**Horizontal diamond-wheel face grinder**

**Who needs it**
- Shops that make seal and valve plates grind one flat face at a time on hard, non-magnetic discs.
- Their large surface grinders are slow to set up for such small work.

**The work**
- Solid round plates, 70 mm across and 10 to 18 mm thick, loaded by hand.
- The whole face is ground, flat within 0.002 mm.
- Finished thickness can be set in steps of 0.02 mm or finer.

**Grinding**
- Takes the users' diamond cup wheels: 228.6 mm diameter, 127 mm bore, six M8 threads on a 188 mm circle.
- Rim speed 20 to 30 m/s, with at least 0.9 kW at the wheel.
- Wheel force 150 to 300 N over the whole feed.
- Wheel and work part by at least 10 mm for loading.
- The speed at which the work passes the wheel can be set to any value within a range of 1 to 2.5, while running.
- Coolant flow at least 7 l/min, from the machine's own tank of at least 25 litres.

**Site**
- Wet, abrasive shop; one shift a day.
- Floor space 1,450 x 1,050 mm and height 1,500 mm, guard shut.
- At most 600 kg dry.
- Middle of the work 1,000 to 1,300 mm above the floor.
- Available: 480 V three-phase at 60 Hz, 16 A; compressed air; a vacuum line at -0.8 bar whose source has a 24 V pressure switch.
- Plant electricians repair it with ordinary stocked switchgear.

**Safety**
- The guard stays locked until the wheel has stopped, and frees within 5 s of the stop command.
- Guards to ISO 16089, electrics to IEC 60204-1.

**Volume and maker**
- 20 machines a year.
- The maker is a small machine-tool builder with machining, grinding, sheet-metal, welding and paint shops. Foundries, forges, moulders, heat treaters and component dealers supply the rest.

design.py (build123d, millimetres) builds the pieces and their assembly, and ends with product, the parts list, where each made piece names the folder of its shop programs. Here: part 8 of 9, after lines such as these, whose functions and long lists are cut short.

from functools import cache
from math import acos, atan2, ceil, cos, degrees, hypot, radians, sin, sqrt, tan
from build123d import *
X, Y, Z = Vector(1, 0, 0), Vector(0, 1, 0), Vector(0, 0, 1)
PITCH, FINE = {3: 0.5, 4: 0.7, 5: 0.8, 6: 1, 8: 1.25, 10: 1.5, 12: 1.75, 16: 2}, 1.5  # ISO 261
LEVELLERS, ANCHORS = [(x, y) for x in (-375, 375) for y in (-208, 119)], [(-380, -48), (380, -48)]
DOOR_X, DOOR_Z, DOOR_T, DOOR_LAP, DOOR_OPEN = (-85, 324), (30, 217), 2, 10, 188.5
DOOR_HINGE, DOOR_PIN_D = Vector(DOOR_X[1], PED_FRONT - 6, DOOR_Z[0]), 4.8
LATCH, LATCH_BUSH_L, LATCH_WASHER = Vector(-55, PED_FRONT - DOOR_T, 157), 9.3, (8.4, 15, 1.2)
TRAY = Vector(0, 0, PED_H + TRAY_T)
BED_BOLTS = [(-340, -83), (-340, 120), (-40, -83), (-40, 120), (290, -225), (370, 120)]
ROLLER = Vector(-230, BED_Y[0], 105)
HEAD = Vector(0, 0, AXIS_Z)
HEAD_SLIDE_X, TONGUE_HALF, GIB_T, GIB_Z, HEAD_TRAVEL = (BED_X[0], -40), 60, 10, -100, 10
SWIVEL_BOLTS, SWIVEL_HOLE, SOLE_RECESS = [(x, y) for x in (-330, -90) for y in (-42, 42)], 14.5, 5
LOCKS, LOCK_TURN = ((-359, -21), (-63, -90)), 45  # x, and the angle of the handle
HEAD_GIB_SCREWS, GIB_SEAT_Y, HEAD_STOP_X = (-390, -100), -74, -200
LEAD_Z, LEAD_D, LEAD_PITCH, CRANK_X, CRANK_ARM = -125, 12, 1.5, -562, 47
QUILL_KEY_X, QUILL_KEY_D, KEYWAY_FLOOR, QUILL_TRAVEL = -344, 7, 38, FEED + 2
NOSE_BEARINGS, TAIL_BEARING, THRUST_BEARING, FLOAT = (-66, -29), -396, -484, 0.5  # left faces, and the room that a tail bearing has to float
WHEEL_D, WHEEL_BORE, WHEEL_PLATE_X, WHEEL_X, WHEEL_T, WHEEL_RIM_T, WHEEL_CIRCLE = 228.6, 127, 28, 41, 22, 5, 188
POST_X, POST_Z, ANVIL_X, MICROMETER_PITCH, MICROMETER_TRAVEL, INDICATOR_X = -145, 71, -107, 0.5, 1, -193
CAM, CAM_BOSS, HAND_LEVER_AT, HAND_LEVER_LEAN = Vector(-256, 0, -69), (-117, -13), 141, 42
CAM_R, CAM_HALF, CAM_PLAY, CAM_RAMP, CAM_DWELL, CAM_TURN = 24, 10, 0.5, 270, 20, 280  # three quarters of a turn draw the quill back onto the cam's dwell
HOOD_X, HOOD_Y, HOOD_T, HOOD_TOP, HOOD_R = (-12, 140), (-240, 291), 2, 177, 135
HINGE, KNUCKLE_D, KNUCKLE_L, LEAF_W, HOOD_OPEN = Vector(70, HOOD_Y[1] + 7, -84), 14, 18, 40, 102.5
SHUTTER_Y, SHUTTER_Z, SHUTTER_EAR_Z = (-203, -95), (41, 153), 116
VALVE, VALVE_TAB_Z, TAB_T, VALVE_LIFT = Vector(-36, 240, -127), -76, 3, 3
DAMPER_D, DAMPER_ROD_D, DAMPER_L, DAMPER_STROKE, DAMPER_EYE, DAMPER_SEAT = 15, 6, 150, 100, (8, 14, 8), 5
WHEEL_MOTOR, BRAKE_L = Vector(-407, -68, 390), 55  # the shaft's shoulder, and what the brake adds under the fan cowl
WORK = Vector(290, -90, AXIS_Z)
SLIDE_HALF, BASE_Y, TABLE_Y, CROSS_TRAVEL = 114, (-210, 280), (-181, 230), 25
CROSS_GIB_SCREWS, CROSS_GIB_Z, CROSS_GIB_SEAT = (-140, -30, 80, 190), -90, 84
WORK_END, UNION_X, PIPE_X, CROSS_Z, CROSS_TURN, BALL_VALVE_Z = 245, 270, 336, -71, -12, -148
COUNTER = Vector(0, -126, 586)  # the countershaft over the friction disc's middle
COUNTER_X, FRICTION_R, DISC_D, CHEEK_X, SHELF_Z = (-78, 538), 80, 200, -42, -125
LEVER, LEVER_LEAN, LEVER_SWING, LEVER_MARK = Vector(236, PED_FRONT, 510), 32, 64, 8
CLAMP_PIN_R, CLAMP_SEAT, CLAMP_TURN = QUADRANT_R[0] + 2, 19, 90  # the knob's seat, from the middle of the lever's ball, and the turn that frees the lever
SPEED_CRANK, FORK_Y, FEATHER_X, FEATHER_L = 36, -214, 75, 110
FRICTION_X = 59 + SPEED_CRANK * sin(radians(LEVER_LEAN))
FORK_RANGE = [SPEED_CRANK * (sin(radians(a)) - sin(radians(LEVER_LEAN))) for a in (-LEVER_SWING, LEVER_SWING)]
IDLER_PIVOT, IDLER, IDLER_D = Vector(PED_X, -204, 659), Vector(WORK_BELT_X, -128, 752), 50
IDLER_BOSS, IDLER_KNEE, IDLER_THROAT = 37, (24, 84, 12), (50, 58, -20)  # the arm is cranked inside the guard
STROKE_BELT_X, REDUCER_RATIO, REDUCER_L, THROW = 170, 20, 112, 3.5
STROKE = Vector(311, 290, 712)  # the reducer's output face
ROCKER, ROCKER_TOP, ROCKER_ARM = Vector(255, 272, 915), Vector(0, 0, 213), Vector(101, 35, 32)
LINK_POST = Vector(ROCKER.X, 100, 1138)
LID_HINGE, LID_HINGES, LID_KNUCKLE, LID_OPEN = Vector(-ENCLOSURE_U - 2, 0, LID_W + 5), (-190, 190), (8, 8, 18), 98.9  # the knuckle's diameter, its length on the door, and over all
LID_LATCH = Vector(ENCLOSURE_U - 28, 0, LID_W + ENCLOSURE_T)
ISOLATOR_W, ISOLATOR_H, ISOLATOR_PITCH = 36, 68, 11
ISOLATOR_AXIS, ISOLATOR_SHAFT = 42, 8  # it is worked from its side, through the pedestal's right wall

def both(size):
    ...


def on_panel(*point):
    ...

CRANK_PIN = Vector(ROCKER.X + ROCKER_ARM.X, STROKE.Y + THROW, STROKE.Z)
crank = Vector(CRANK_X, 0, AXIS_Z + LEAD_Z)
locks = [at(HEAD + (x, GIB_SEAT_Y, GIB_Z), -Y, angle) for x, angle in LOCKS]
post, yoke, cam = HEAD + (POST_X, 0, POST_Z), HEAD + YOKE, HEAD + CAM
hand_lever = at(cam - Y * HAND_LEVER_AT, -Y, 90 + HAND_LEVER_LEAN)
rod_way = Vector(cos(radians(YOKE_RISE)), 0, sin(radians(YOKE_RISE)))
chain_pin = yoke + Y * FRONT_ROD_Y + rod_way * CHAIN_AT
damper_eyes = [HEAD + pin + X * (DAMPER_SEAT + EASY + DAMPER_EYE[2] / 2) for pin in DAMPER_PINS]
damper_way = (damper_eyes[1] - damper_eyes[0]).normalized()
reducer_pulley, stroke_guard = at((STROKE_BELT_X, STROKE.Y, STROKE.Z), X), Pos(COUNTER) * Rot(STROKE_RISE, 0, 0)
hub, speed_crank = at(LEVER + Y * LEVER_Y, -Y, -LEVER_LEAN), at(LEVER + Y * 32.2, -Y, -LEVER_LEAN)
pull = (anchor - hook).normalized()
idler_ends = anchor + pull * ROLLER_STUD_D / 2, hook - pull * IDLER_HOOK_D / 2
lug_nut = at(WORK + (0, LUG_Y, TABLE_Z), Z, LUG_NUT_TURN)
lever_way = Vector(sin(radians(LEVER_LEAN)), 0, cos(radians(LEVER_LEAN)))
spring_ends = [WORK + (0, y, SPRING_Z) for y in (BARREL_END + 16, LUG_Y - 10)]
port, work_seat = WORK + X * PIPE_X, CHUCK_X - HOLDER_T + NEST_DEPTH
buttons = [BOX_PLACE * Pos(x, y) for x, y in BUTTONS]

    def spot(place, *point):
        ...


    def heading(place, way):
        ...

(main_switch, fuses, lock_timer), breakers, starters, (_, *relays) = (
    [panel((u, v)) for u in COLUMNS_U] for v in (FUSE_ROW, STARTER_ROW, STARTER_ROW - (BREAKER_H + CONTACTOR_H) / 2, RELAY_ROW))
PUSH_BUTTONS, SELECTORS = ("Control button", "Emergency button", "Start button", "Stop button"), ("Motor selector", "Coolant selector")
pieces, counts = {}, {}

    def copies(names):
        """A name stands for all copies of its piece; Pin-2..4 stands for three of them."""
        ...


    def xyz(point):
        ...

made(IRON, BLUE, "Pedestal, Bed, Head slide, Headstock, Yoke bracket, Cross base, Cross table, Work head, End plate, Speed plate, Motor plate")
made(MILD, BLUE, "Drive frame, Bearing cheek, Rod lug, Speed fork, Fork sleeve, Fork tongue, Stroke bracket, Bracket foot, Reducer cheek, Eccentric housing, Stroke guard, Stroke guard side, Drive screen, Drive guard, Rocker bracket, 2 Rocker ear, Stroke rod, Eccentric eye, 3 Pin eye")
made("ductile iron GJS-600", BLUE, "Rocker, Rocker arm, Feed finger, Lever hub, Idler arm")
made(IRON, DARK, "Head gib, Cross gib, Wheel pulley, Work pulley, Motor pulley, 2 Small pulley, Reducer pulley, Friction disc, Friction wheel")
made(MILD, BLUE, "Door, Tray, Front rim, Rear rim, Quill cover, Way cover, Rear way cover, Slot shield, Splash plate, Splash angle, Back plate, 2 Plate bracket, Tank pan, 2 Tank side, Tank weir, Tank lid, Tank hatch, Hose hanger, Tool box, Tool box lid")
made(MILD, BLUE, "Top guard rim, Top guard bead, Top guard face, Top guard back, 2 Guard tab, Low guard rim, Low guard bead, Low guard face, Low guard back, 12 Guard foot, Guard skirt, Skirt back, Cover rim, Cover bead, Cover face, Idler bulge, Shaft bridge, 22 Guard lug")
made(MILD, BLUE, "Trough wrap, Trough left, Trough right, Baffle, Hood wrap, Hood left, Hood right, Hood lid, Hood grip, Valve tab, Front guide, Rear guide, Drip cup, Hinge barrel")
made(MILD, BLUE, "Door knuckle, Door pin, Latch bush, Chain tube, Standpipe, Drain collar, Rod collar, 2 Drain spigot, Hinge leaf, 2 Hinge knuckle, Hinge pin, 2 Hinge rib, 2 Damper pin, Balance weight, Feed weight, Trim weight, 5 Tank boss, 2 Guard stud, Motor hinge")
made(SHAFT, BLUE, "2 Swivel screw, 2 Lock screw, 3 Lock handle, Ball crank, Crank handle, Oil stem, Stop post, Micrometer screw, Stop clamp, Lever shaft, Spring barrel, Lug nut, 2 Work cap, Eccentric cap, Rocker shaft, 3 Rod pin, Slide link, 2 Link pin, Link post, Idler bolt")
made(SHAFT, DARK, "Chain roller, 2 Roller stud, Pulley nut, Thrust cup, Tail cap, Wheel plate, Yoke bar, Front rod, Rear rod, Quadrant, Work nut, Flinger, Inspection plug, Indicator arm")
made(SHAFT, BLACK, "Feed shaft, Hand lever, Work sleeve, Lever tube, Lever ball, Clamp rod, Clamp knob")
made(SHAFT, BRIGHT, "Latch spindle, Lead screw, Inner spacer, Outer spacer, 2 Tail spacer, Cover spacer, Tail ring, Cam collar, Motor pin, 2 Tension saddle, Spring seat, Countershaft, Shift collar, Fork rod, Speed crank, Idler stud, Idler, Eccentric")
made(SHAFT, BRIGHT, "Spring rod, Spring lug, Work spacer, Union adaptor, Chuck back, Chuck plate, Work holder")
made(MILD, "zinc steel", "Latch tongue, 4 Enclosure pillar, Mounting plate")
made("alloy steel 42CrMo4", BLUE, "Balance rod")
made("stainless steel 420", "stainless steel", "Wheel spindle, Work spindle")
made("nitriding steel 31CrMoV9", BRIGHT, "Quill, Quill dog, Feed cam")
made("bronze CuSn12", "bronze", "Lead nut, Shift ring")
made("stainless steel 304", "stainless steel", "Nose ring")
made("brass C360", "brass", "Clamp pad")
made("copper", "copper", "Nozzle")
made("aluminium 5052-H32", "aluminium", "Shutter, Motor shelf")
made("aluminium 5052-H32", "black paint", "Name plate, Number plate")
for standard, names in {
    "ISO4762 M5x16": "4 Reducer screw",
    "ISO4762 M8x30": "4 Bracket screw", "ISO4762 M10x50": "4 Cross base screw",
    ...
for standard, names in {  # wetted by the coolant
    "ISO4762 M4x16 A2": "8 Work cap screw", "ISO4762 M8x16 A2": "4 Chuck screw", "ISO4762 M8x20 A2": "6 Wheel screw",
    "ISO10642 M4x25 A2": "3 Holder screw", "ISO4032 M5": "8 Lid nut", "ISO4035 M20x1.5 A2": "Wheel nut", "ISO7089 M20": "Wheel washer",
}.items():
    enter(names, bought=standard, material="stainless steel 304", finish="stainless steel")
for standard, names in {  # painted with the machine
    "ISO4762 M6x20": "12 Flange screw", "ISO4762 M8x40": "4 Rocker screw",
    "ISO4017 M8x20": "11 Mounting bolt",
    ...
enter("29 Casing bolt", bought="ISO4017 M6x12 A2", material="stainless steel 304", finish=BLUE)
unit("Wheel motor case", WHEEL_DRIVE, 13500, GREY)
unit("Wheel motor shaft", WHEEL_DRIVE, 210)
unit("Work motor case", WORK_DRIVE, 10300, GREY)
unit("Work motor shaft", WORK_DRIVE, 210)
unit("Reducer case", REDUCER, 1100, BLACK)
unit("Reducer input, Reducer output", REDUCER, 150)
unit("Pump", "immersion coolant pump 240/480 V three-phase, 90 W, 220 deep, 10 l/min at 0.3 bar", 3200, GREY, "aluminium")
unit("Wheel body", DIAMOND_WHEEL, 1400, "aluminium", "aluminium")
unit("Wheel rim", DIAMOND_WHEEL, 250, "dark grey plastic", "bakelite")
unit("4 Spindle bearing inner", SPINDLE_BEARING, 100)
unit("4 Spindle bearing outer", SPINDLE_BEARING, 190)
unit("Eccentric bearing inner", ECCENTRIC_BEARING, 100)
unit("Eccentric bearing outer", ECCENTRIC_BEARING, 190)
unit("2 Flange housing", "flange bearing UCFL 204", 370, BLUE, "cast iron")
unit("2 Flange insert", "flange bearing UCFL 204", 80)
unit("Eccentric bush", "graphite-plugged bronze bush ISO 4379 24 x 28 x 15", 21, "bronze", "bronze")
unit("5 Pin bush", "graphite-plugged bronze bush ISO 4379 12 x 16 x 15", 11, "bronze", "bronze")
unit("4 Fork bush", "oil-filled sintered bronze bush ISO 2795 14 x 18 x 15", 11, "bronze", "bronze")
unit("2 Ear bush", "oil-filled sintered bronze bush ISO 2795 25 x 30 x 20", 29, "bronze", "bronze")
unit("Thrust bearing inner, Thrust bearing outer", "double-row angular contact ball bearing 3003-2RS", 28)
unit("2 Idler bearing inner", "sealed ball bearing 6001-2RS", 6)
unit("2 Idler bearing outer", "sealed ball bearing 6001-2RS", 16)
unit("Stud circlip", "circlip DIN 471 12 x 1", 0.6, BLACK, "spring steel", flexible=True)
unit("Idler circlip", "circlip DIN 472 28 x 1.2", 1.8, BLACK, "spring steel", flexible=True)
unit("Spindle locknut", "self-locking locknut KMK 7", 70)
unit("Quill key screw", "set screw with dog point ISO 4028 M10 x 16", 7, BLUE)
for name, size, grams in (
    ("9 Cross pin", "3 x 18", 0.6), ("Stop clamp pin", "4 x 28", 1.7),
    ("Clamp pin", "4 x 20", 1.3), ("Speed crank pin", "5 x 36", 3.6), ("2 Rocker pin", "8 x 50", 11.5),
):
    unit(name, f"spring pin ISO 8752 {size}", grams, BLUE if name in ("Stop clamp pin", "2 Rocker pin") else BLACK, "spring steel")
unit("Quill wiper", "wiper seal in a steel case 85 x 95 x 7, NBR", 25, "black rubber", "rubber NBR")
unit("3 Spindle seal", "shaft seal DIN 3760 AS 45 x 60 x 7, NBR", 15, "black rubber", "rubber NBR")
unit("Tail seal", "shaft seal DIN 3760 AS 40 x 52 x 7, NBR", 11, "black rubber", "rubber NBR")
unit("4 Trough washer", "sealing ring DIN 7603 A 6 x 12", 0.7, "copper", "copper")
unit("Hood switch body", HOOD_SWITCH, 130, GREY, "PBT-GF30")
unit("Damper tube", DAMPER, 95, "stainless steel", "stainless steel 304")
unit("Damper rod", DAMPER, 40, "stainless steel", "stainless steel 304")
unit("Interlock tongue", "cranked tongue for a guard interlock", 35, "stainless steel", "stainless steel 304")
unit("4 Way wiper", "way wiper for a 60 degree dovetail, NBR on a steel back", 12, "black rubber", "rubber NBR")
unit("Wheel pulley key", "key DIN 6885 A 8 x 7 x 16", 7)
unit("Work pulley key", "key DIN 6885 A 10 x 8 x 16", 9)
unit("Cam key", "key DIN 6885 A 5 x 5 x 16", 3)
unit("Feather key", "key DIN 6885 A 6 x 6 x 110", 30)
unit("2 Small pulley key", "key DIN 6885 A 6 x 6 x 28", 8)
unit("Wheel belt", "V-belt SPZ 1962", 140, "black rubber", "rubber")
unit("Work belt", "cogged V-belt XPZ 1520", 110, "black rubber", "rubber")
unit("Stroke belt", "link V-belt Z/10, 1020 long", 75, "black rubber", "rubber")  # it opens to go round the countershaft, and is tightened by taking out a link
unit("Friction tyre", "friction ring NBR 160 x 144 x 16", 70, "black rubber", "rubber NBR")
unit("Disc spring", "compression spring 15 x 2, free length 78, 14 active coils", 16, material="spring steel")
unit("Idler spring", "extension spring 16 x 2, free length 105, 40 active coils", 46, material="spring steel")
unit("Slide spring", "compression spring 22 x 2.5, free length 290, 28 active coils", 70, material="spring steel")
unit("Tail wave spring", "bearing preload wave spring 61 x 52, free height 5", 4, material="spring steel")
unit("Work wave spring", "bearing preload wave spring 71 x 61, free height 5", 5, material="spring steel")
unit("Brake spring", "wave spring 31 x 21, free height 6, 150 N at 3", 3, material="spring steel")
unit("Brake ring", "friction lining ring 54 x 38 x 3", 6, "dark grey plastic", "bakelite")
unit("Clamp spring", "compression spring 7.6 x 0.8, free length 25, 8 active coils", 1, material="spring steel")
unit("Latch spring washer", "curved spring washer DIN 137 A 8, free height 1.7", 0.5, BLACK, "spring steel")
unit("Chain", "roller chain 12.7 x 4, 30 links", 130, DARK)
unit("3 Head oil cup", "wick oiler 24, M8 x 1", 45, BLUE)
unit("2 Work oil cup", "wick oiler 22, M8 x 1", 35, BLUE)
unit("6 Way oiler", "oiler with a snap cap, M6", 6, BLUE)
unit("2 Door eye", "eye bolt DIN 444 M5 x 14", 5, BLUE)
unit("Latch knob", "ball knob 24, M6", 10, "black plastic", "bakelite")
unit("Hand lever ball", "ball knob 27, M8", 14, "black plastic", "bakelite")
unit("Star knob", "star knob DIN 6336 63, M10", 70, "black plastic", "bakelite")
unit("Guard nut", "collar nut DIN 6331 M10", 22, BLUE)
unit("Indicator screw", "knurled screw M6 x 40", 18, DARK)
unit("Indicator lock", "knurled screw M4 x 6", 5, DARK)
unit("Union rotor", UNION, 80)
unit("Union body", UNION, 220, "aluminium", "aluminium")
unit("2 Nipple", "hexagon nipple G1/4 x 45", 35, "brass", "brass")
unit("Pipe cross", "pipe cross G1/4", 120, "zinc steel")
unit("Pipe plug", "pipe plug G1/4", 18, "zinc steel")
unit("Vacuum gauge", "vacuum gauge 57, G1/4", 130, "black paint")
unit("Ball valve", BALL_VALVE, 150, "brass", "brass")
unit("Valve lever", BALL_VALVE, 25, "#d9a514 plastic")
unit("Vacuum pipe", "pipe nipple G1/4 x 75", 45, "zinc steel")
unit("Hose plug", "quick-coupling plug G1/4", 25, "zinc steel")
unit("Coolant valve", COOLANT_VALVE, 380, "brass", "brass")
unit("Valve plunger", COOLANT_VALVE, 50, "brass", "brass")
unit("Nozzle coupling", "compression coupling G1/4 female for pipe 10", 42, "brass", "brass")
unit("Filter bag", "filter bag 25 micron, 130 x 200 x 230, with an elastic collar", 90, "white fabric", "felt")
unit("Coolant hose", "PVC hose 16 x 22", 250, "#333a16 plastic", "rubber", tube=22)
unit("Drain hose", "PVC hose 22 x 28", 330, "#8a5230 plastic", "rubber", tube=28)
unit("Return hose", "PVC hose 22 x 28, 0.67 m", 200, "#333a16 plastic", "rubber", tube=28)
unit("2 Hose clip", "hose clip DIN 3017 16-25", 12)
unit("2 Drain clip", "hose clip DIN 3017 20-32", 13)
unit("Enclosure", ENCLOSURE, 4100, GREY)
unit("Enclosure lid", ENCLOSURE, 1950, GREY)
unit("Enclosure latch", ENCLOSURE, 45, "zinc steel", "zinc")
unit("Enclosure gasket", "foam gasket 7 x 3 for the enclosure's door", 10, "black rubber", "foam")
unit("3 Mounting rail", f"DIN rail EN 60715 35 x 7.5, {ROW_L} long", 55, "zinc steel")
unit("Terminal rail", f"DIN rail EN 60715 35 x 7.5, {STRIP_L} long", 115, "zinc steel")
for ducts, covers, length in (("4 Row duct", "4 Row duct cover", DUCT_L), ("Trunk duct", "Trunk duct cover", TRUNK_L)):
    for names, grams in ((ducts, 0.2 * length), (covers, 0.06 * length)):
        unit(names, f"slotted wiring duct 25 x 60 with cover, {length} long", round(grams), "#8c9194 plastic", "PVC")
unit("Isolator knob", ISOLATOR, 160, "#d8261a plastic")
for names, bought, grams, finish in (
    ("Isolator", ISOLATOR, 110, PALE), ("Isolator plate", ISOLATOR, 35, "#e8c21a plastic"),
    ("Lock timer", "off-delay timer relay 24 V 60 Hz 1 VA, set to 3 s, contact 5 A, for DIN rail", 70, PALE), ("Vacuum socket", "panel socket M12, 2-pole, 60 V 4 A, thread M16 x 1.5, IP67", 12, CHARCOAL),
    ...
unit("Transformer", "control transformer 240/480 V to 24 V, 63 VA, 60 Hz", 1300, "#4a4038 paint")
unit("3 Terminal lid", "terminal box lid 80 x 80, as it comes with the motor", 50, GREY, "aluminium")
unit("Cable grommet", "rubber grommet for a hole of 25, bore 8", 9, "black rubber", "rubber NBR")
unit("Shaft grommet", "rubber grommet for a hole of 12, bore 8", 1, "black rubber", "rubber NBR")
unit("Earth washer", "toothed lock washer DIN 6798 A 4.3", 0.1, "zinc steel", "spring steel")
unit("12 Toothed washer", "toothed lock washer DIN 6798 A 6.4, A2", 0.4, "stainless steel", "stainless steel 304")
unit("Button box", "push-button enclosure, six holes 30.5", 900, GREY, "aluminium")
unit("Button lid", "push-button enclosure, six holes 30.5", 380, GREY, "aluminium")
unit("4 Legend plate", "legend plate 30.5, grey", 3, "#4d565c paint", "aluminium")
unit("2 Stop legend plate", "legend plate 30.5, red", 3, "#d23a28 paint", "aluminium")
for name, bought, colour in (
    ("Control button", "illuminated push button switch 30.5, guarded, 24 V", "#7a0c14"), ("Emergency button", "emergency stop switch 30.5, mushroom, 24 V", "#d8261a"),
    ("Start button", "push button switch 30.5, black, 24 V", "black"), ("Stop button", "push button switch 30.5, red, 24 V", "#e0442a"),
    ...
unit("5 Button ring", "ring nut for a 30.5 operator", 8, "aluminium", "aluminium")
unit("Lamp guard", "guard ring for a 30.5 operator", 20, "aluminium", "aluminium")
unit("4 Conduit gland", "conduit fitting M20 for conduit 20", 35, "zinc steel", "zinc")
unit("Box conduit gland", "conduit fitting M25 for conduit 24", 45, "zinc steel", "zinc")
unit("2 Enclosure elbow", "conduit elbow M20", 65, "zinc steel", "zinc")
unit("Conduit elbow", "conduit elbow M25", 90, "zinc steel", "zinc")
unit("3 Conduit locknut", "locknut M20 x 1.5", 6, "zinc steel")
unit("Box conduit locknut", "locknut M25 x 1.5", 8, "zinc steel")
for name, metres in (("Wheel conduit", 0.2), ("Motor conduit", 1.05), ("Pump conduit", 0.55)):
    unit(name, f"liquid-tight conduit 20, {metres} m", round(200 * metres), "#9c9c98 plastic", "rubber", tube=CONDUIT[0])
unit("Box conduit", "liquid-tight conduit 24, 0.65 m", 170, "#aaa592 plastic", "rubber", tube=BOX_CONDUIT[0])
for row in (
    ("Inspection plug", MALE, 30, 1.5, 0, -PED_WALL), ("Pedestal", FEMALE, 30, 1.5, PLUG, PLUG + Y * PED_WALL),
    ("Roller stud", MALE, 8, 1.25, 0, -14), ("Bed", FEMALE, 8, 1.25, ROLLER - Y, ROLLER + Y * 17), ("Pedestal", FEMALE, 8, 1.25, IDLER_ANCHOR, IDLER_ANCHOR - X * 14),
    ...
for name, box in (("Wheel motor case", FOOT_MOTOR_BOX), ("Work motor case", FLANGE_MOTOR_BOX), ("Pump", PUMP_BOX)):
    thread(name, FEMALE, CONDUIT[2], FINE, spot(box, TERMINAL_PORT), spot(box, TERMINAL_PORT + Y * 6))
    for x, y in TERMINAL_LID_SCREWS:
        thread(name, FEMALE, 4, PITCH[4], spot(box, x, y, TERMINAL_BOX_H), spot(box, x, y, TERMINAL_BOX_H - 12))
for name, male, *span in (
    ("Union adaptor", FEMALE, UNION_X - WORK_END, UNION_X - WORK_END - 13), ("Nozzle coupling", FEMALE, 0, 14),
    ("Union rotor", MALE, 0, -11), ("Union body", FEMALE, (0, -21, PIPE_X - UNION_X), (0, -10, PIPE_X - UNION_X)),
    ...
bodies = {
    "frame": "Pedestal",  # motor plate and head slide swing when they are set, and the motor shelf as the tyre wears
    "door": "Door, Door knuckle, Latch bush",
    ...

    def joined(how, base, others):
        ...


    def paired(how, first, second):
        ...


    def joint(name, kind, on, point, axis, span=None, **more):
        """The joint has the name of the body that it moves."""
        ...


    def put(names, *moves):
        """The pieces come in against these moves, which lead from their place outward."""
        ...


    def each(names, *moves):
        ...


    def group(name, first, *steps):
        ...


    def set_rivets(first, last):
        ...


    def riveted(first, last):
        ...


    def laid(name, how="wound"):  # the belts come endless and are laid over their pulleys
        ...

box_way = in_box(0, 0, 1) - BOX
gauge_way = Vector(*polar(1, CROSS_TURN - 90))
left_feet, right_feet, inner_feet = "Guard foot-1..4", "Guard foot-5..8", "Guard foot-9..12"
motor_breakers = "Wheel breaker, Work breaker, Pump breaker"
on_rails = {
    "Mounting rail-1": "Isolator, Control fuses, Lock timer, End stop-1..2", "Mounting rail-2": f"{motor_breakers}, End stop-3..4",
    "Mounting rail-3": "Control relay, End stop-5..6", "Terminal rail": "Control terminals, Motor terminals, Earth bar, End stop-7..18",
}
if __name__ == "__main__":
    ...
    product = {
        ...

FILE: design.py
        "pieces": pieces,
        "bodies": {name: copies(names) for name, names in bodies.items()},
        "joins": [
            *joined("weld", "Door", "Door knuckle, Latch bush"),
            *joined("weld", "Tray", "Front rim, Rear rim, Chain tube, Standpipe, Drain collar, Rod collar, Drain spigot-2, Hose hanger"),
            *joined("weld", "Top guard rim", "Top guard bead, Guard tab"), *joined("weld", "Top guard bead", "Top guard face"), *joined("weld", "Top guard back", "Guard lug-1..8"),
            *joined("weld", "Low guard rim", f"Low guard bead, {left_feet}"), *joined("weld", "Low guard bead", "Low guard face"), *joined("weld", "Low guard back", "Guard lug-9..12"),
            *joined("weld", "Guard skirt", f"Skirt back, {right_feet}"), *joined("weld", "Back plate", "Plate bracket"), *joined("weld", "Drive guard", inner_feet),
            *joined("weld", "Cover rim", "Cover bead"), *joined("weld", "Cover face", "Cover bead"),
            *joined("weld", "Trough wrap", "Trough left, Trough right, Drain spigot-1, Hinge knuckle"), *joined("weld", "Trough left", "Baffle"), *paired("weld", "Damper pin", "Trough right, Hood right"),
            *joined("weld", "Hood wrap", "Hood left, Hood right, Hood grip, Hinge leaf, Balance rod"), *joined("weld", "Hood left", "Front guide, Rear guide, Drip cup"),
            *joined("weld", "Hinge leaf", "Hinge barrel"),
            *joined("weld", "Hinge rib-1", "Trough wrap, Trough left, Trough right"), *joined("weld", "Hinge rib-2", "Hood wrap, Hood left, Hood right, Balance rod"),
            *joined("weld", "Tank pan", "Tank side, Tank weir"), *joined("weld", "Tank side-1", "Tank weir, Tank boss-1..3"), *joined("weld", "Tank side-2", "Tank weir"),
            *joined("weld", "Tool box", "Tank boss-4..5"), *joined("weld", "Splash plate", "Splash angle"),
            *joined("weld", "Drive frame", "Pin eye-1..2, Bearing cheek, Rod lug"), *joined("weld", "Fork sleeve", "Speed fork, Fork tongue"), *joined("weld", "Stroke rod", "Eccentric eye, Pin eye-3"),
            *joined("weld", "Stroke bracket", "Bracket foot, Reducer cheek"), *joined("weld", "Reducer cheek", "Bracket foot, Eccentric housing"), *joined("weld", "Rocker bracket", "Rocker ear"),
            *joined("crimp", "Nozzle coupling", "Nozzle"),  # the coupling's nut closes its olive on the pipe
            *joined("glue", "Friction wheel", "Friction tyre"), *joined("glue", "Headstock", "Brake ring"), *joined("press", "Drain hose", "Filter bag"),
            *(rest for wall in copies("Tank pan, Tank side") for rest in joined("rests", wall, "Tank lid, Tank hatch")), *joined("rests", "Tool box", "Tool box lid"), *joined("rests", "Door eye-2", "Door pin"),
            *joined("clamp", "Yoke bar", "Feed finger"), *joined("clamp", "Coolant hose", "Hose clip"), *paired("clamp", "Drain clip", "Drain hose, Return hose"),
            *joined("press", "Coolant hose", "Coolant valve, Pump"), *paired("press", "Drain spigot", "Drain hose, Return hose"),  # the hoses are pushed on, and their clips hold them
            *paired("press", "Conduit gland, Enclosure elbow", "Wheel conduit, Motor conduit, Pump conduit, Wheel conduit, Motor conduit, Pump conduit"), *joined("press", "Conduit elbow, Box conduit gland", "Box conduit"),  # each fitting's own nut clamps its conduit
            *(join for name, devices in on_rails.items() for join in joined("snap", name, devices)), *paired("snap", motor_breakers, "Contactor"),
            *joined("glue", "Enclosure lid", "Enclosure gasket"), *joined("glue", "Enclosure", "Tie mount"), *joined("press", "Enclosure", "Cross pin-6..7"), *paired("press", "Damper pin", "Cross pin-8..9"),
            *joined("glue", "Headstock", "Large set screw-1..2, Quill key screw"),  # thread sealant, which also locks them short of the quill
            *joined("glue", "Tray", "Bed, Rocker bracket"),  # flange sealant keeps the tray's coolant out of the bolt and cable holes
            *paired("glue", "Union rotor, Nipple, Vacuum pipe, Vacuum pipe", "Union adaptor, Union body, Ball valve, Ball valve, Hose plug"), *joined("glue", "Pipe cross", "Nipple, Vacuum gauge, Pipe plug"),  # pipe sealant
            *joined("glue", "Nozzle coupling", "Coolant valve, Trough left"),  # pipe sealant
            *paired("glue", "Set screw-3..7, Set screw-12, Head stop screw, Roller stud-1, Idler bolt, Disc stud", "Cam collar, Motor pulley, Small pulley, Reducer pulley, Friction disc, Head slide, Bed, Pedestal, Bearing cheek"),  # thread lock
            *paired("glue", "Shift collar, Eccentric cap, Work nut, Nose ring, Tail ring", "Friction wheel, Eccentric, Work spindle, Quill, Quill"),  # thread lock
            *joined("glue", "Hand lever", "Hand lever ball"), *joined("glue", "Latch spindle", "Latch knob, Plain nut-1"),  # thread lock
            *joined("glue", "Wheel body", "Wheel screw"), *joined("glue", "Chuck back", "Chuck screw"), *joined("glue", "Motor plate", "Mounting bolt-3..6"), *joined("glue", "Pedestal", "Isolator plate"),  # thread lock
            *joined("press", "Bed", "Swivel peg"), *joined("press", "Head slide", "Lead nut, Cross pin-1"), *joined("press", "Headstock", "Quill wiper, Bracket dowel"),
            *paired("press", "Spindle seal-1, Tail seal, Spindle seal-2..3", "Nose ring, Tail ring, Work cap"), *paired("snap", "Stud circlip, Idler circlip", "Idler stud, Idler"), *paired("press", "Lock handle", "Lock screw, Lug nut"),
            *joined("press", "Ball crank", "Crank handle, Cross pin-2"), *joined("press", "Lead screw", "Cross pin-2"),
            *joined("press", "Quill", "Quill dog, Stop post, Indicator arm"), *joined("press", "Stop clamp", "Stop clamp pin"), *joined("press", "Thrust cup", "Thrust bearing outer"),
            *joined("press", "Wheel spindle", "Spindle bearing inner-1..2, Tail bearing inner, Thrust bearing inner"),
            *joined("press", "Yoke bar", "Front rod, Rear rod"), *joined("press", "Front rod", "Cross pin-4"),
            *joined("press", "Motor plate", "Motor pin"), *joined("press", "Bearing cheek", "Fork rod"), *joined("press", "Fork sleeve", "Fork bush-1..2"), *joined("press", "Countershaft", "Feather key"),
            *joined("press", "Motor shelf", "Rod pin-1..2"), *joined("press", "Speed fork", "Shift ring"), *joined("press", "Idler arm", "Fork bush-3..4"),
            *joined("press", "Speed crank", "Fork pin, Speed crank pin"), *joined("press", "Lever shaft", "Speed crank pin, Lever hub"),
            *joined("press", "Lever tube", "Lever hub, Lever ball"), *joined("press", "Clamp rod", "Clamp pin"),
            *joined("press", "Idler stud", "Idler arm, Idler bearing inner"), *joined("press", "Idler", "Idler bearing outer"),
            *joined("press", "Rocker shaft", "Rocker pin"), *paired("press", "Rocker pin", "Rocker, Rocker arm"), *joined("press", "Rocker arm", "Rod pin-3"), *paired("press", "Link pin", "Rocker, Link post"),
            *paired("press", "Eccentric bearing inner, Eccentric bearing outer", "Eccentric, Eccentric housing"), *joined("press", "Cross table", "Link post"), *joined("press", "Spring barrel", "Spring rod"),
            *paired("press", "Eccentric bush, Pin bush-1..3, Ear bush", "Eccentric eye, Pin eye, Rocker ear"), *joined("press", "Slide link", "Pin bush-4..5"), *joined("press", "Cross pin-3", "Feed shaft, Hand lever"), *joined("press", "Feed shaft", "Cross pin-5"),
            *joined("press", "Work spindle", "Spindle bearing inner-3..4"), *joined("press", "Work sleeve", "Flinger"),
        ],
        "joints": [
            joint("door", "hinge", "frame", DOOR_HINGE, Z, (0, DOOR_OPEN), after={"door latch": 180}),
            joint("door latch", "hinge", "door", LATCH, Y, holds_by=copies("Latch spring washer, Latch bush")),
            joint("chain roller", "hinge", "frame", TRAY + ROLLER - Y * 8, Y),
            *(joint(name, "screw", "frame", lock.position, -Y, (0, LOCK_TURN), pitch=1.25) for name, lock in zip(("left lock", "right lock"), locks)),  # the turn that frees the gib; the thread runs on
            joint("wheel head", "slide", "frame", HEAD + (HEAD_STOP_X, 0, GIB_Z), X, both(HEAD_TRAVEL)),
            joint("head crank", "hinge", "wheel head", crank, X, both(360 * HEAD_TRAVEL / LEAD_PITCH), after={"left lock": LOCK_TURN, "right lock": LOCK_TURN, "hand feed": CAM_TURN}),  # the head is set to the work with the wheel drawn back
            joint("quill", "slide", "wheel head", HEAD + X * CAM.X, X, (-QUILL_TRAVEL, 0), holds_by="load"),
            joint("hand feed", "hinge", "wheel head", cam, Y, (0, CAM_TURN), holds_by=copies("Brake ring, Feed shaft")),  # it stays wherever it is let go
            joint("stop clamp", "screw", "quill", post, Z, (0, 90), pitch=1),  # the turn that frees the micrometer; the thread runs on
            joint("micrometer", "screw", "quill", post, X, (0, 360 * MICROMETER_TRAVEL / MICROMETER_PITCH), pitch=MICROMETER_PITCH, after={"stop clamp": 90, "hand feed": CAM_TURN}),
            joint("wheel spindle", "hinge", "quill", HEAD, X),
            joint("thrust cup", "hinge", "wheel spindle", HEAD + X * THRUST_BEARING, X),
            joint("yoke", "hinge", "wheel head", yoke, Y, (-15, 0)),
            joint("chain", "hinge", "yoke", chain_pin, Y, slack=True),
            joint("wheel motor", "hinge", "frame", WHEEL_MOTOR, X),
            joint("work motor", "hinge", "frame", COUNTER + Z * SHELF_Z, Z),
            joint("countershaft", "hinge", "frame", COUNTER, X),
            joint("speed lever", "hinge", "frame", LEVER, Y, (-LEVER_SWING - LEVER_LEAN, LEVER_SWING - LEVER_LEAN), after={"lever clamp": CLAMP_TURN}, holds_by=copies("Clamp pin, Quadrant")),
            joint("lever clamp", "screw", "speed lever", hub.position, lever_way, (0, CLAMP_TURN), pitch=PITCH[5]),  # the turn that frees the lever; the thread runs on
            joint("speed fork", "slide", "frame", (FRICTION_X, FORK_Y, COUNTER.Z), X, FORK_RANGE),
            joint("friction wheel", "slide", "countershaft", COUNTER + X * FRICTION_X, X, FORK_RANGE),
            joint("idler arm", "hinge", "frame", IDLER_PIVOT + X * IDLER_BOSS / 2, X, (0, 10)),  # it rides on the belt, and gives 2 degrees to the stroke
            joint("idler", "hinge", "idler arm", IDLER, X),
            joint("reducer", "hinge", "frame", STROKE, X),

            joint("eccentric", "hinge", "frame", STROKE, X),
            joint("stroke rod", "hinge", "eccentric", CRANK_PIN, X),
            joint("rocker", "hinge", "frame", ROCKER, X),
            joint("slide link", "hinge", "rocker", ROCKER + ROCKER_TOP, X),
            joint("cross slide", "slide", "frame", WORK + Z * CROSS_GIB_Z, Y, both(CROSS_TRAVEL)),  # the ways' room; the linkage uses 46 of it
            joint("work spindle", "hinge", "cross slide", WORK, X),
            joint("union", "hinge", "cross slide", port, X, holds_by="hand"),  # it hangs plumb by its own weight and the shop's hose
            joint("vacuum valve", "hinge", "union", port + Z * BALL_VALVE_Z, X, (0, 90), holds_by=copies("Valve lever, Ball valve")),
            joint("hood", "hinge", "frame", HEAD + HINGE, -X, (0, HOOD_OPEN), holds_by="hand"),  # it lies shut by its weight; past centre the damper lets it down onto its stop
            joint("damper tube", "hinge", "frame", damper_eyes[0], X),
            joint("damper rod", "slide", "damper tube", damper_eyes[0] + damper_way * (DAMPER_L - 10), damper_way, (0, DAMPER_STROKE)),
            joint("shutter", "slide", "hood", HEAD + (HOOD_X[0], sum(SHUTTER_Y) / 2, SHUTTER_EAR_Z), Z, (0, 60), comes_out=True, holds_by="hand"),  # it hangs shut by its weight
            joint("coolant valve", "slide", "frame", HEAD + VALVE, Z, (0, VALVE_LIFT)),
            joint("isolator", "hinge", "frame", spot(main_switch, -ISOLATOR_W / 4, 0, ISOLATOR_AXIS), X, (0, 90), holds_by=copies("Isolator knob, Isolator")),
            joint("enclosure door", "hinge", "frame", on_panel(LID_HINGE + Y * LID_HINGES[0]), -Z, (0, LID_OPEN), after={"enclosure latch": 90}),
            joint("enclosure latch", "hinge", "enclosure door", on_panel(LID_LATCH), Y, holds_by=copies("Enclosure latch, Enclosure lid")),
            *(joint(name.lower(), "slide", "frame", place.position, box_way, (-3, 0)) for name, place in zip(PUSH_BUTTONS, buttons)),
            *(joint(name.lower(), "hinge", "frame", place.position, box_way, span) for name, place, span in zip(SELECTORS, buttons[4:], ((-45, 45), (0, 90)))),
        ],
        "stops": [
            *({"joint": "wheel head", "at": end, "between": copies("Headstock, Head stop screw")} for end in both(HEAD_TRAVEL)),
            {"joint": "quill", "at": 0, "between": copies("Micrometer screw, Headstock")},
            {"joint": "quill", "at": -QUILL_TRAVEL, "between": copies("Quill, Quill key screw")},
            *({"joint": "hand feed", "at": end, "between": copies("Cross pin-5, Headstock")} for end in (0, CAM_TURN)),
            {"joint": "hood", "at": 0, "between": copies("Hood wrap, Trough wrap")},
            {"joint": "hood", "at": HOOD_OPEN, "between": copies("Balance weight, Trough wrap")},
        ],
        "loops": [
            {"between": ["stroke rod", "rocker"], "at": xyz(ROCKER + ROCKER_ARM), "axis": xyz(X)},
            {"between": ["slide link", "cross slide"], "at": xyz(LINK_POST), "axis": xyz(X)},
            {"between": ["damper rod", "hood"], "at": xyz(damper_eyes[1]), "axis": xyz(X)},
            {"between": ["friction wheel", "speed fork"], "at": xyz(COUNTER + X * (FRICTION_X + 27)), "axis": xyz(X)},
            {"between": ["speed fork", "speed lever"], "type": "slot", "along": xyz(Z), "at": xyz((speed_crank * Pos(0, SPEED_CRANK, -5)).position), "axis": xyz(Y)},
        ],
        "couples": [
            {"follows": "wheel head", "drive": "head crank", "ratio": LEAD_PITCH / 360, "between": copies("Lead nut, Lead screw")},
            {"follows": "wheel spindle", "drive": "wheel motor", "between": copies("Wheel pulley, Motor pulley"), "belt": "Wheel belt-1"},
            {"follows": "countershaft", "drive": "work motor", "ratio": FRICTION_X / FRICTION_R, "between": copies("Friction tyre, Friction disc"), "friction": True},
            {"follows": "work spindle", "drive": "countershaft", "between": copies("Work pulley, Small pulley-2"), "belt": "Work belt-1"},
            {"follows": "idler", "drive": "countershaft", "between": copies("Idler, Small pulley-2"), "belt": "Work belt-1", "crossed": True},
            {"follows": "reducer", "drive": "countershaft", "between": copies("Reducer pulley, Small pulley-1"), "belt": "Stroke belt-1"},
            {"follows": "eccentric", "drive": "reducer", "ratio": 1 / REDUCER_RATIO, "between": copies("Reducer output, Reducer input"), "unit": True},
        ],
        "followers": [
            {"joint": "quill", "between": copies("Quill dog, Feed cam"), "toward": 1},
            {"joint": "yoke", "between": copies("Feed finger, Thrust cup"), "toward": 1},
            {"joint": "coolant valve", "between": copies("Valve plunger, Valve tab-1"), "toward": 1},
            {"joint": "idler arm", "between": copies("Idler, Work belt"), "toward": -1},
        ],
        "springs": [
            {"copy": "Slide spring-1", "from": ["frame", xyz(spring_ends[0])], "to": ["cross slide", xyz(spring_ends[1])]},
            {"copy": "Idler spring-1", "from": ["frame", xyz(idler_ends[0])], "to": ["idler arm", xyz(idler_ends[1])]},
        ],
        "drives": [
            {"joint": "wheel motor", "by": copies("Wheel motor case, Wheel motor shaft"), "rated": 3, "peak": 7, "speed": 3450 * 6, "brake": True},
            {"joint": "work motor", "by": copies("Work motor case, Work motor shaft"), "rated": 2.8, "peak": 5, "speed": 840 * 6, "brake": False},
        ],
        "tools": [
            {"on": "Work holder-1", "at": xyz(WORK + X * work_seat), "payload_kg": 1},
            {"on": "Wheel plate-1", "at": xyz(HEAD + X * (WHEEL_X + WHEEL_T + WHEEL_RIM_T)), "payload_kg": 2},
        ],
        "order": [
            put("Pedestal"),
            *(put(f"{name}-{k + 1}", Z * 110, X * -x, Y * 700) for k, (x, _) in enumerate(LEVELLERS) for name in ("Levelling nut", "Levelling screw")),
            *each("Name plate, Number plate, Plate screw-1..4, Earth stud-1, Door eye", -Y * 40), *each("Toothed washer-1, Plain nut-2", Y * 500), put("Cable grommet", Z * 40),
            put("Enclosure pillar", -Z * 130, Y * 200), put("Countersunk screw-7..10", Z * 40),
            group("tray", "Tray", put("Front rim", -Y * 540), put("Rear rim", Y * 300), put("Chain tube, Standpipe, Drain collar, Rod collar", Z * 60), put("Drain spigot-2, Hose hanger", -Z * 20)),
            put("@tray", Z * 60), put("Bed", Z * 60),
            *(put(f"{name}-{k + 1}", -Z * 450, X * -x, Y * 700) for k, (x, _) in enumerate(BED_BOLTS) for name in ("Bed washer", "Bed bolt")),
            group("drive guard", "Drive guard", put("Guard foot-9..10", -X * 30), put("Guard foot-11..12", -Z * 30)), put("@drive guard", -Z * 150, -X * 90, Y * 700),
            put("Casing bolt-9..10", -Z * 150, Y * 700), put("Casing bolt-11", -X * 120, Y * 700), put("Casing bolt-12", -Y * 30, -X * 120, Y * 700),
            group("wheel drive", "Motor plate", put("Motor hinge", -Y * 60), put("Motor pin", X * 140), put("Wheel motor case, Wheel motor shaft", Z * 40),
                  *(put(f"{name}-{k + j}, {name}-{k + j + 2}", Z * 20, way * 150) for name, k in (("Motor washer", 1), ("Mounting bolt", 3)) for j, way in enumerate((-Y, Y)))),
            put("@wheel drive", -Z * 25, X * 45, -Z * 50, X * 85, Y * 700), put("Mounting bolt-1..2", -Y * 40),
            *each("Tension nut-1, Tension saddle-2, Tension nut-3", Z * 90, Y * 340), *each("Tension saddle-1, Tension nut-2", Y * 340), put("Tension stud", Z * 335, X * 60, -Z * 80, Y * 340),
            group("motor pulley", "Motor pulley", put("Set screw-4", Y * 60)), put("@motor pulley", -X * 60),
            group("fork", "Fork sleeve", put("Speed fork", Y * 30), put("Fork tongue", -Z * 30), put("Shift ring", -X * 30), put("Fork bush-1", -X * 30), put("Fork bush-2", X * 30)),
            group("work drive", "Motor shelf", put("Work motor case, Work motor shaft", -Z * 60), *each("Flange screw-1..4, Friction disc", Z * 60), put("Set screw-12", X * 120)),
            group("variator", "Drive frame", put("Pin eye-1..2, Bearing cheek, Rod lug", Y * 30), put("Pin bush-1", -X * 30), put("Pin bush-2", X * 30),
                  put("@work drive", Y * 260), put("Rod pin-1", -X * 50), put("Rod pin-2", X * 50), *each("Disc stud, Disc spring, Spring seat, Plain nut-10, Plain nut-11", -Z * 200),
                  put("@fork", Z * 100), put("Fork rod", -X * 400), put("Flange housing-1, Flange insert-1", -X * 60), put("Flange bolt-1, Flange bolt-2", -X * 60)),
            put("@variator", Y * 280, -X * 80, Y * 500),
            group("friction wheel", "Friction wheel", put("Friction tyre", -X * 30)),
            put("@friction wheel", -X * 21, Y * 600), put("Shift collar", X * 12, Y * 600), put("Small pulley-1", Y * 400),
            group("countershaft", "Countershaft", put("Feather key, Small pulley key-1", Z * 20)), put("@countershaft", X * 640),
            put("Flange housing-2, Flange insert-2", X * 140), put("Flange bolt-3, Flange bolt-4", X * 140), put("Small pulley key-2", Z * 20, X * 80), put("Small pulley-2", X * 80),
            put("Set screw-5..6", Y * 400), put("Small set screw-1", -Y * 30, Z * 80, Y * 400), put("Small set screw-2", Z * 300),
            *each("Speed plate, Countersunk screw-1..6", -Y * 130),
            group("speed crank", "Speed crank", put("Fork pin", Y * 30)), put("@speed crank", -Z * 36, Y * 420),
            group("speed lever", "Lever hub", put("Lever shaft", Y * 60), *each("Lever tube, Lever ball, Clamp spring, Clamp rod, Clamp knob", lever_way * 240), put("Clamp pin", -Y * 40)),
            put("@speed lever", -Y * 160), put("Speed crank pin", Y.cross(lever_way) * -40, Y * 420), *each("Quadrant, Quadrant screw", -Y * 40),
            put("Chain roller", -Y * 270), put("Roller stud-1", -Y * 270),
            group("trough", "Trough wrap", put("Trough left", -X * 20), put("Trough right", X * 20), put("Baffle, Hinge rib-1", Z * 60), put("Drain spigot-1", -Z * 20), put("Hinge knuckle", Y * 20),
                  put("Damper pin-1, Hood switch body", X * 20), put("Casing bolt-22..23", -X * 20, Z * 120)),
            put("Cable gland-2", Z * 120), put("@trough", Z * 150), *each("Trough washer, Casing bolt-18..21", Z * 260),
            group("head slide", "Head slide", put("Lead nut", -X * 60), put("Cross pin-1", Z * 60)),
            *each("Swivel peg, @head slide", Z * 220), put("Swivel screw-1", -Y * 300), put("Swivel screw-2", Y * 400),
            *(put(f"{name}-{k}", -Z * 100, Y * -y, -X * 500) for k, (_, y) in enumerate(SWIVEL_BOLTS, len(BED_BOLTS) + 1) for name in ("Bed washer", "Bed bolt")),
            group("wheel spindle", "Wheel spindle", put("Spindle bearing inner-2, Spindle bearing outer-2", -X * 500), *each("Inner spacer, Outer spacer", -X * 500),
                  put("Spindle bearing inner-1, Spindle bearing outer-1", -X * 500), put("Spindle locknut", -X * 500)),
            group("nose ring", "Nose ring", put("Spindle seal-1", -X * 20)), group("tail ring", "Tail ring", put("Tail seal", -X * 20)),
            group("quill", "Quill", put("@wheel spindle", X * 520), put("@nose ring", X * 80), *each("Tail spacer-2, Tail wave spring", -X * 180), put("Tail bearing inner, Tail bearing outer", -X * 140),
                  *each("Tail spacer-1, @tail ring", -X * 140), put("Wheel pulley key", Z * 40)),
            group("feed shaft", "Feed shaft", put("Cam key", Z * 40), put("Cross pin-5", Y * 200)),
            group("wheel head", "Headstock", put("@quill", X * 500), put("Quill wiper", X * 100), put("Bracket dowel", -X * 120),
                  put("Quill key screw", Y * 80), put("Brake ring", -Y * 40), put("Brake spring", Y * 72, Z * 200), put("Quill dog", -Z * 100), put("Feed cam", Y * 60, Z * 200), put("Cam collar", Y * 17, Z * 17, Y * 100), put("@feed shaft", -Y * 200),
                  put("Set screw-3", Z * 160), put("Hand lever", (hand_lever * Pos(140, 0)).position - hand_lever.position), put("Cross pin-3, Hand lever ball", -Y * 80),
                  *each("Cover spacer, Quill cover, Cover screw, Stop post", Z * 160), put("Micrometer screw", -X * 56, Z * 60), put("Large set screw-1..2, Way oiler-2", Y * 80),
                  *each("Head oil cup-1..2, Way oiler-1, Oil stem, Head oil cup-3, Clamp pad, Stop clamp", Z * 160), put("Stop clamp pin", -Y * 220), put("Indicator arm", -Y * 180), put("Indicator screw", X * 300), put("Indicator lock", -Y * 120)),
            *each("@wheel head, Head gib", -X * 500), put("Head stop screw", Y * 400), *each("Gib screw-1..2, Set screw-1..2, Lock screw", -Y * 300),
            *(put(f"Lock handle-{k + 1}", (lock * Pos(20, 0)).position - lock.position, -Y * 300) for k, lock in enumerate(locks)),
            *each("Lead screw, Wheel pulley, Pulley nut", -X * 200), put("Thrust bearing inner, Thrust bearing outer", -X * 120), *each("Thrust cup, Tail cap", -X * 120), laid("Wheel belt"),
            put("Yoke bracket", -X * 240), put("Bracket screw-1", -X * 35, -Y * 340), put("Bracket screw-2", -X * 35, Y * 420), *each("Ball crank, Crank handle", -X * 240), put("Cross pin-2", -Z * 30, -X * 100),
            group("low guard", "Low guard rim", *riveted(9, 12), *each("Low guard bead, Low guard face", -X * 30), put(f"Low guard back, {left_feet}", X * 30)),
            put("@low guard", -X * 240), put("Casing bolt-1..4", -X * 240),
            group("top guard", "Top guard rim", *riveted(1, 8), *each("Top guard bead, Top guard face", -X * 30), put("Top guard back, Guard tab", X * 30)),
            put("@top guard", Z * 280), put("Guard screw-1", -Y * 300), put("Guard screw-2", Y * 400),
            group("finger", "Feed finger", put("Cap screw-1", Z * 80)), put("@finger", -X * 160), put("Yoke bar", Y * 600), put("Front rod, Rear rod", rod_way * 40, Z * 220),
            *each("Feed weight, Trim weight", rod_way * 100, Z * 200), put("Large set screw-3..4", Y.cross(rod_way) * 40, Y * 300), put("Chain", rod_way * 20, -Y * 100, Z * 30, -Y * 200), put("Cross pin-4", -Y * 260),
            put("Cross base", Z * 260), put("Cross base screw", Z * 260),
            group("nose cap", "Work cap-1", put("Spindle seal-2", X * 20)), group("rear cap", "Work cap-2", put("Spindle seal-3", -X * 20)),
            group("work spindle", "Work spindle", put("@nose cap", X * 400), *(put(f"Spindle bearing inner-{k}, Spindle bearing outer-{k}", X * 400) for k in (3, 4))),
            group("work head", "Work head", put("Flinger", Z * 100), put("Work sleeve", X * 200),
                  put("@work spindle", -X * 380), put("Work cap screw-1..4", -X * 40), put("Work wave spring", X * 170), put("Work tail inner, Work tail outer", X * 170),
                  *each("Work spacer, @rear cap", X * 170), put("Work cap screw-5..8", X * 170), put("Work pulley key", Z * 60), put("Work oil cup", Z * 30)),
            group("cross slide", "Cross table", put("Spring lug", -Z * 90), *each("Link post, @work head, Cap screw-2..9, Lug nut, Way oiler-3..6", Z * 160), *each("Splash plate, Guard screw-7..10", -X * 80),
                  *each("Splash angle, Guard screw-11", Z * 160), put("Lock handle-3", heading(lug_nut, -Y * 40))),
            put("@cross slide", -Y * 520), put("Cross gib", -Y * 520), *each("Gib screw-3..6, Set screw-8..11", X * 200), put("Slide spring", -Y * 260),
            *each("Way wiper-1..2, Guard screw-16..17", -Y * 300), *each("Way wiper-3..4, Guard screw-18..19, Rear way cover, Guard screw-12..15", Y * 300), *each("Slot shield, Guard screw-20..21", X * 160),
            group("end plate", "End plate", put("Spring barrel", -Y * 40), put("Spring rod", Y * 300)), *each("@end plate, Flange screw-5..8, Way cover, Guard screw-3..6", -Y * 300),
            group("wheel", "Wheel plate", put("Wheel body, Wheel rim", X * 30), put("Wheel screw", -X * 50)), put("@wheel", X * 49, Z * 280), *each("Wheel washer, Wheel nut", X * 30, Z * 200),
            *each("Chuck back, Chuck ring-1", -X * 33, Z * 240), group("chuck", "Chuck plate", *each("Chuck ring-2, Work holder, Holder screw", -X * 40)), put("@chuck", -X * 2, Z * 240),
            put("Chuck screw-1, Chuck screw-2, Chuck screw-3", -X * 25, Z * 240), put("Chuck screw-4", -X * 25, -Y * 80, Z * 300),
            group("stroke bracket", "Stroke bracket", *each("Bracket foot, Reducer cheek", -Z * 160), put("Eccentric housing", X * 30)),
            group("eccentric", "Eccentric", put("Eccentric bearing inner, Eccentric bearing outer", -X * 40)),
            group("rocker bracket", "Rocker bracket", put("Rocker ear", Z * 30), put("Ear bush-1", -X * 100), put("Ear bush-2", X * 100)),
            group("reducer", "@stroke bracket", put("Reducer case, Reducer input, Reducer output", -X * 40, Y * 200), put("Reducer screw", X * 60), *each("Stroke guard side, Guard screw-28..31", -X * 100)),
            put("@reducer", Y * 600), put("Bracket screw-3..4", Y * 300), put("@rocker bracket", Z * 50, Y * 300), put("Rocker screw", Z * 60, Y * 300),
            put("Reducer pulley", -X * 40, Y * 200), put("@eccentric", X * 260), put("Set screw-7", Y * 200), laid("Stroke belt"),
            put("Stroke guard", heading(stroke_guard, Z * -70), Y * 600), put("Guard screw-26..27", -X * 20, Y * 300),
            *each("Rocker, Rocker arm", Y * 220), put("Rocker shaft", X * 400), put("Rocker pin", Y * 220),
            group("stroke rod", "Stroke rod", put("Eccentric eye, Pin eye-3", X * 20), put("Eccentric bush, Pin bush-3", X * 20)), put("@stroke rod", X * 16, Y * 6.5, Z * 620), *each("Rod pin-3, Eccentric cap", X * 260),
            group("link", "Slide link", put("Pin bush-4..5", X * 20)), put("@link", Z * 200), put("Link pin", -X * 50, Z * 200),
            group("back plate", "Back plate", put("Plate bracket", -Z * 30)), put("@back plate", X * 160), put("Casing bolt-13..14", X * 160),
            group("skirt", "Guard skirt", put(right_feet, -X * 30), put("Skirt back", X * 50)), put("@skirt", X * 140), put("Casing bolt-5..8", X * 140), put("Guard stud", X * 140),
            group("idler", "Idler arm", put("Fork bush-3", -X * 30), put("Fork bush-4, Idler stud", X * 40), put("Idler", X * 40), put("Idler bearing inner-1, Idler bearing outer-1", X * 30), put("Idler bearing inner-2, Idler bearing outer-2", X * 30),
                  *each("Stud circlip, Idler circlip", X * 30)),
            *each("Idler spring, Roller stud-2", X * 160), put("@idler", pull * 2, X * 160), *each("Idler bolt, Work pulley, Work nut, Adaptor ring, Union adaptor", X * 160), laid("Work belt"),
            group("cover", "Cover rim", *riveted(13, 22), put("Idler bulge", -Y * 60), *set_rivets(23, 26), *each("Cover bead, Cover face, Shaft bridge", X * 30), *set_rivets(27, 28)),
            *each("@cover, Guard nut, Star knob", X * 180),
            put("Union rotor, Union body", X * 40), *each("Nipple-1, Pipe cross, Nipple-2", -Z * 20, X * 60), put("Vacuum gauge", gauge_way * 320), put("Pipe plug", gauge_way * -520),
            put("Ball valve, Valve lever", -Z * 20, X * 60), *each("Vacuum pipe, Hose plug", -Z * 90, X * 60),
            put("Coolant valve, Valve plunger", -X * 20, Y * 240), put("Nozzle coupling", X * 14, Z * 300), put("Nozzle", X * 15, Z * 300),
            group("hood", "Hood wrap", put("Hood left", -X * 20), *each("Hood right, Damper pin-2", X * 20), put("Hood grip", -Y * 20), put("Hinge rib-2", -Z * 70), *each("Hinge leaf, Hinge barrel, Balance rod", Y * 60), put("Balance weight", Y * 130), put("Large set screw-5", -Z * 100),
                  put("Valve tab-1, Front guide, Rear guide, Drip cup", -X * 20), put("Plate screw-5..6", -X * 40), *each("Hood lid, Guard screw-22..23", Z * 30), put("Lid nut-1..2", -Z * 300), put("Shutter", Z * 160),
                  *each("Interlock tongue, Guard screw-24..25", X * 40), put("Lid nut-3..4", -X * 30)),
            put("@hood", Z * 260), put("Hinge pin", -X * 90, Y * 260), put("Small set screw-3..4", -Z * 20, Y * 260),
            put("Damper tube, Damper rod", X * 13.1, Y * 8 + Z * 13, -X * 4, Z * 300), put("Cross pin-8..9", Z * 300),
            put("Conduit gland-1", Y * 30, X * 60, Y * 400), put("Conduit gland-2", -Z * 100, Y * 600),
            group("enclosure", "Enclosure", put("Conduit gland-4, Box conduit gland, Enclosure elbow, Cable gland-1, Cable gland-3", -X * 30), put("Vacuum socket, Shaft grommet", X * 30),
                  put("Conduit locknut, Box conduit locknut, Gland locknut-1..2", X * 20, Y * 140), put("Gland locknut-3", -X * 25, Y * 140),
                  put("Tie mount-1..2", -X * 20, Y * 80), put("Tie mount-3..5", Z * 20)),
            put("@enclosure", -Z * 10, Y * 520), put("Casing bolt-24..27", -Z * 30, Y * 520),
            *(group(f"starter {k}", name, put(f"Contactor-{k}", -Z * 20)) for k, name in enumerate(copies(motor_breakers), 1)),
            group("panel", "Mounting plate", *each("Mounting rail, Terminal rail, Device screw-1..9, Trunk duct, Row duct, Device screw-10..20, Transformer, Device screw-21..24", Y * 120),
                  *each("Isolator, Control fuses, Lock timer, @starter 1, @starter 2, @starter 3, Control relay-1, Control relay-2", Y * 120),
                  put("Control terminals, Motor terminals, Earth bar", Y * 120), *(put(", ".join(copies("End stop")[k::2]), Y * 120) for k in (0, 1))),
            *each("@panel, Guard screw-32..35", Y * 520), *each("Supply inlet, Guard screw-36..39", X * 70, Y * 400), put("Lid nut-5..8", -X * 25, Y * 400),
            put("Earth stud-2", -X * 28, Y * 400), *each("Toothed washer-2, Plain nut-3", X * 25, Y * 400), put("Earth stud-4", X * 28, Y * 400), *each("Toothed washer-4, Plain nut-5", -X * 25, Y * 400),
            group("tank", "Tank pan", put("Tank side-1", -Y * 20), put("Tank side-2", Y * 20), put("Tank boss-1..3", -Y * 20), *each("Tank weir, Filter bag", Z * 300)),
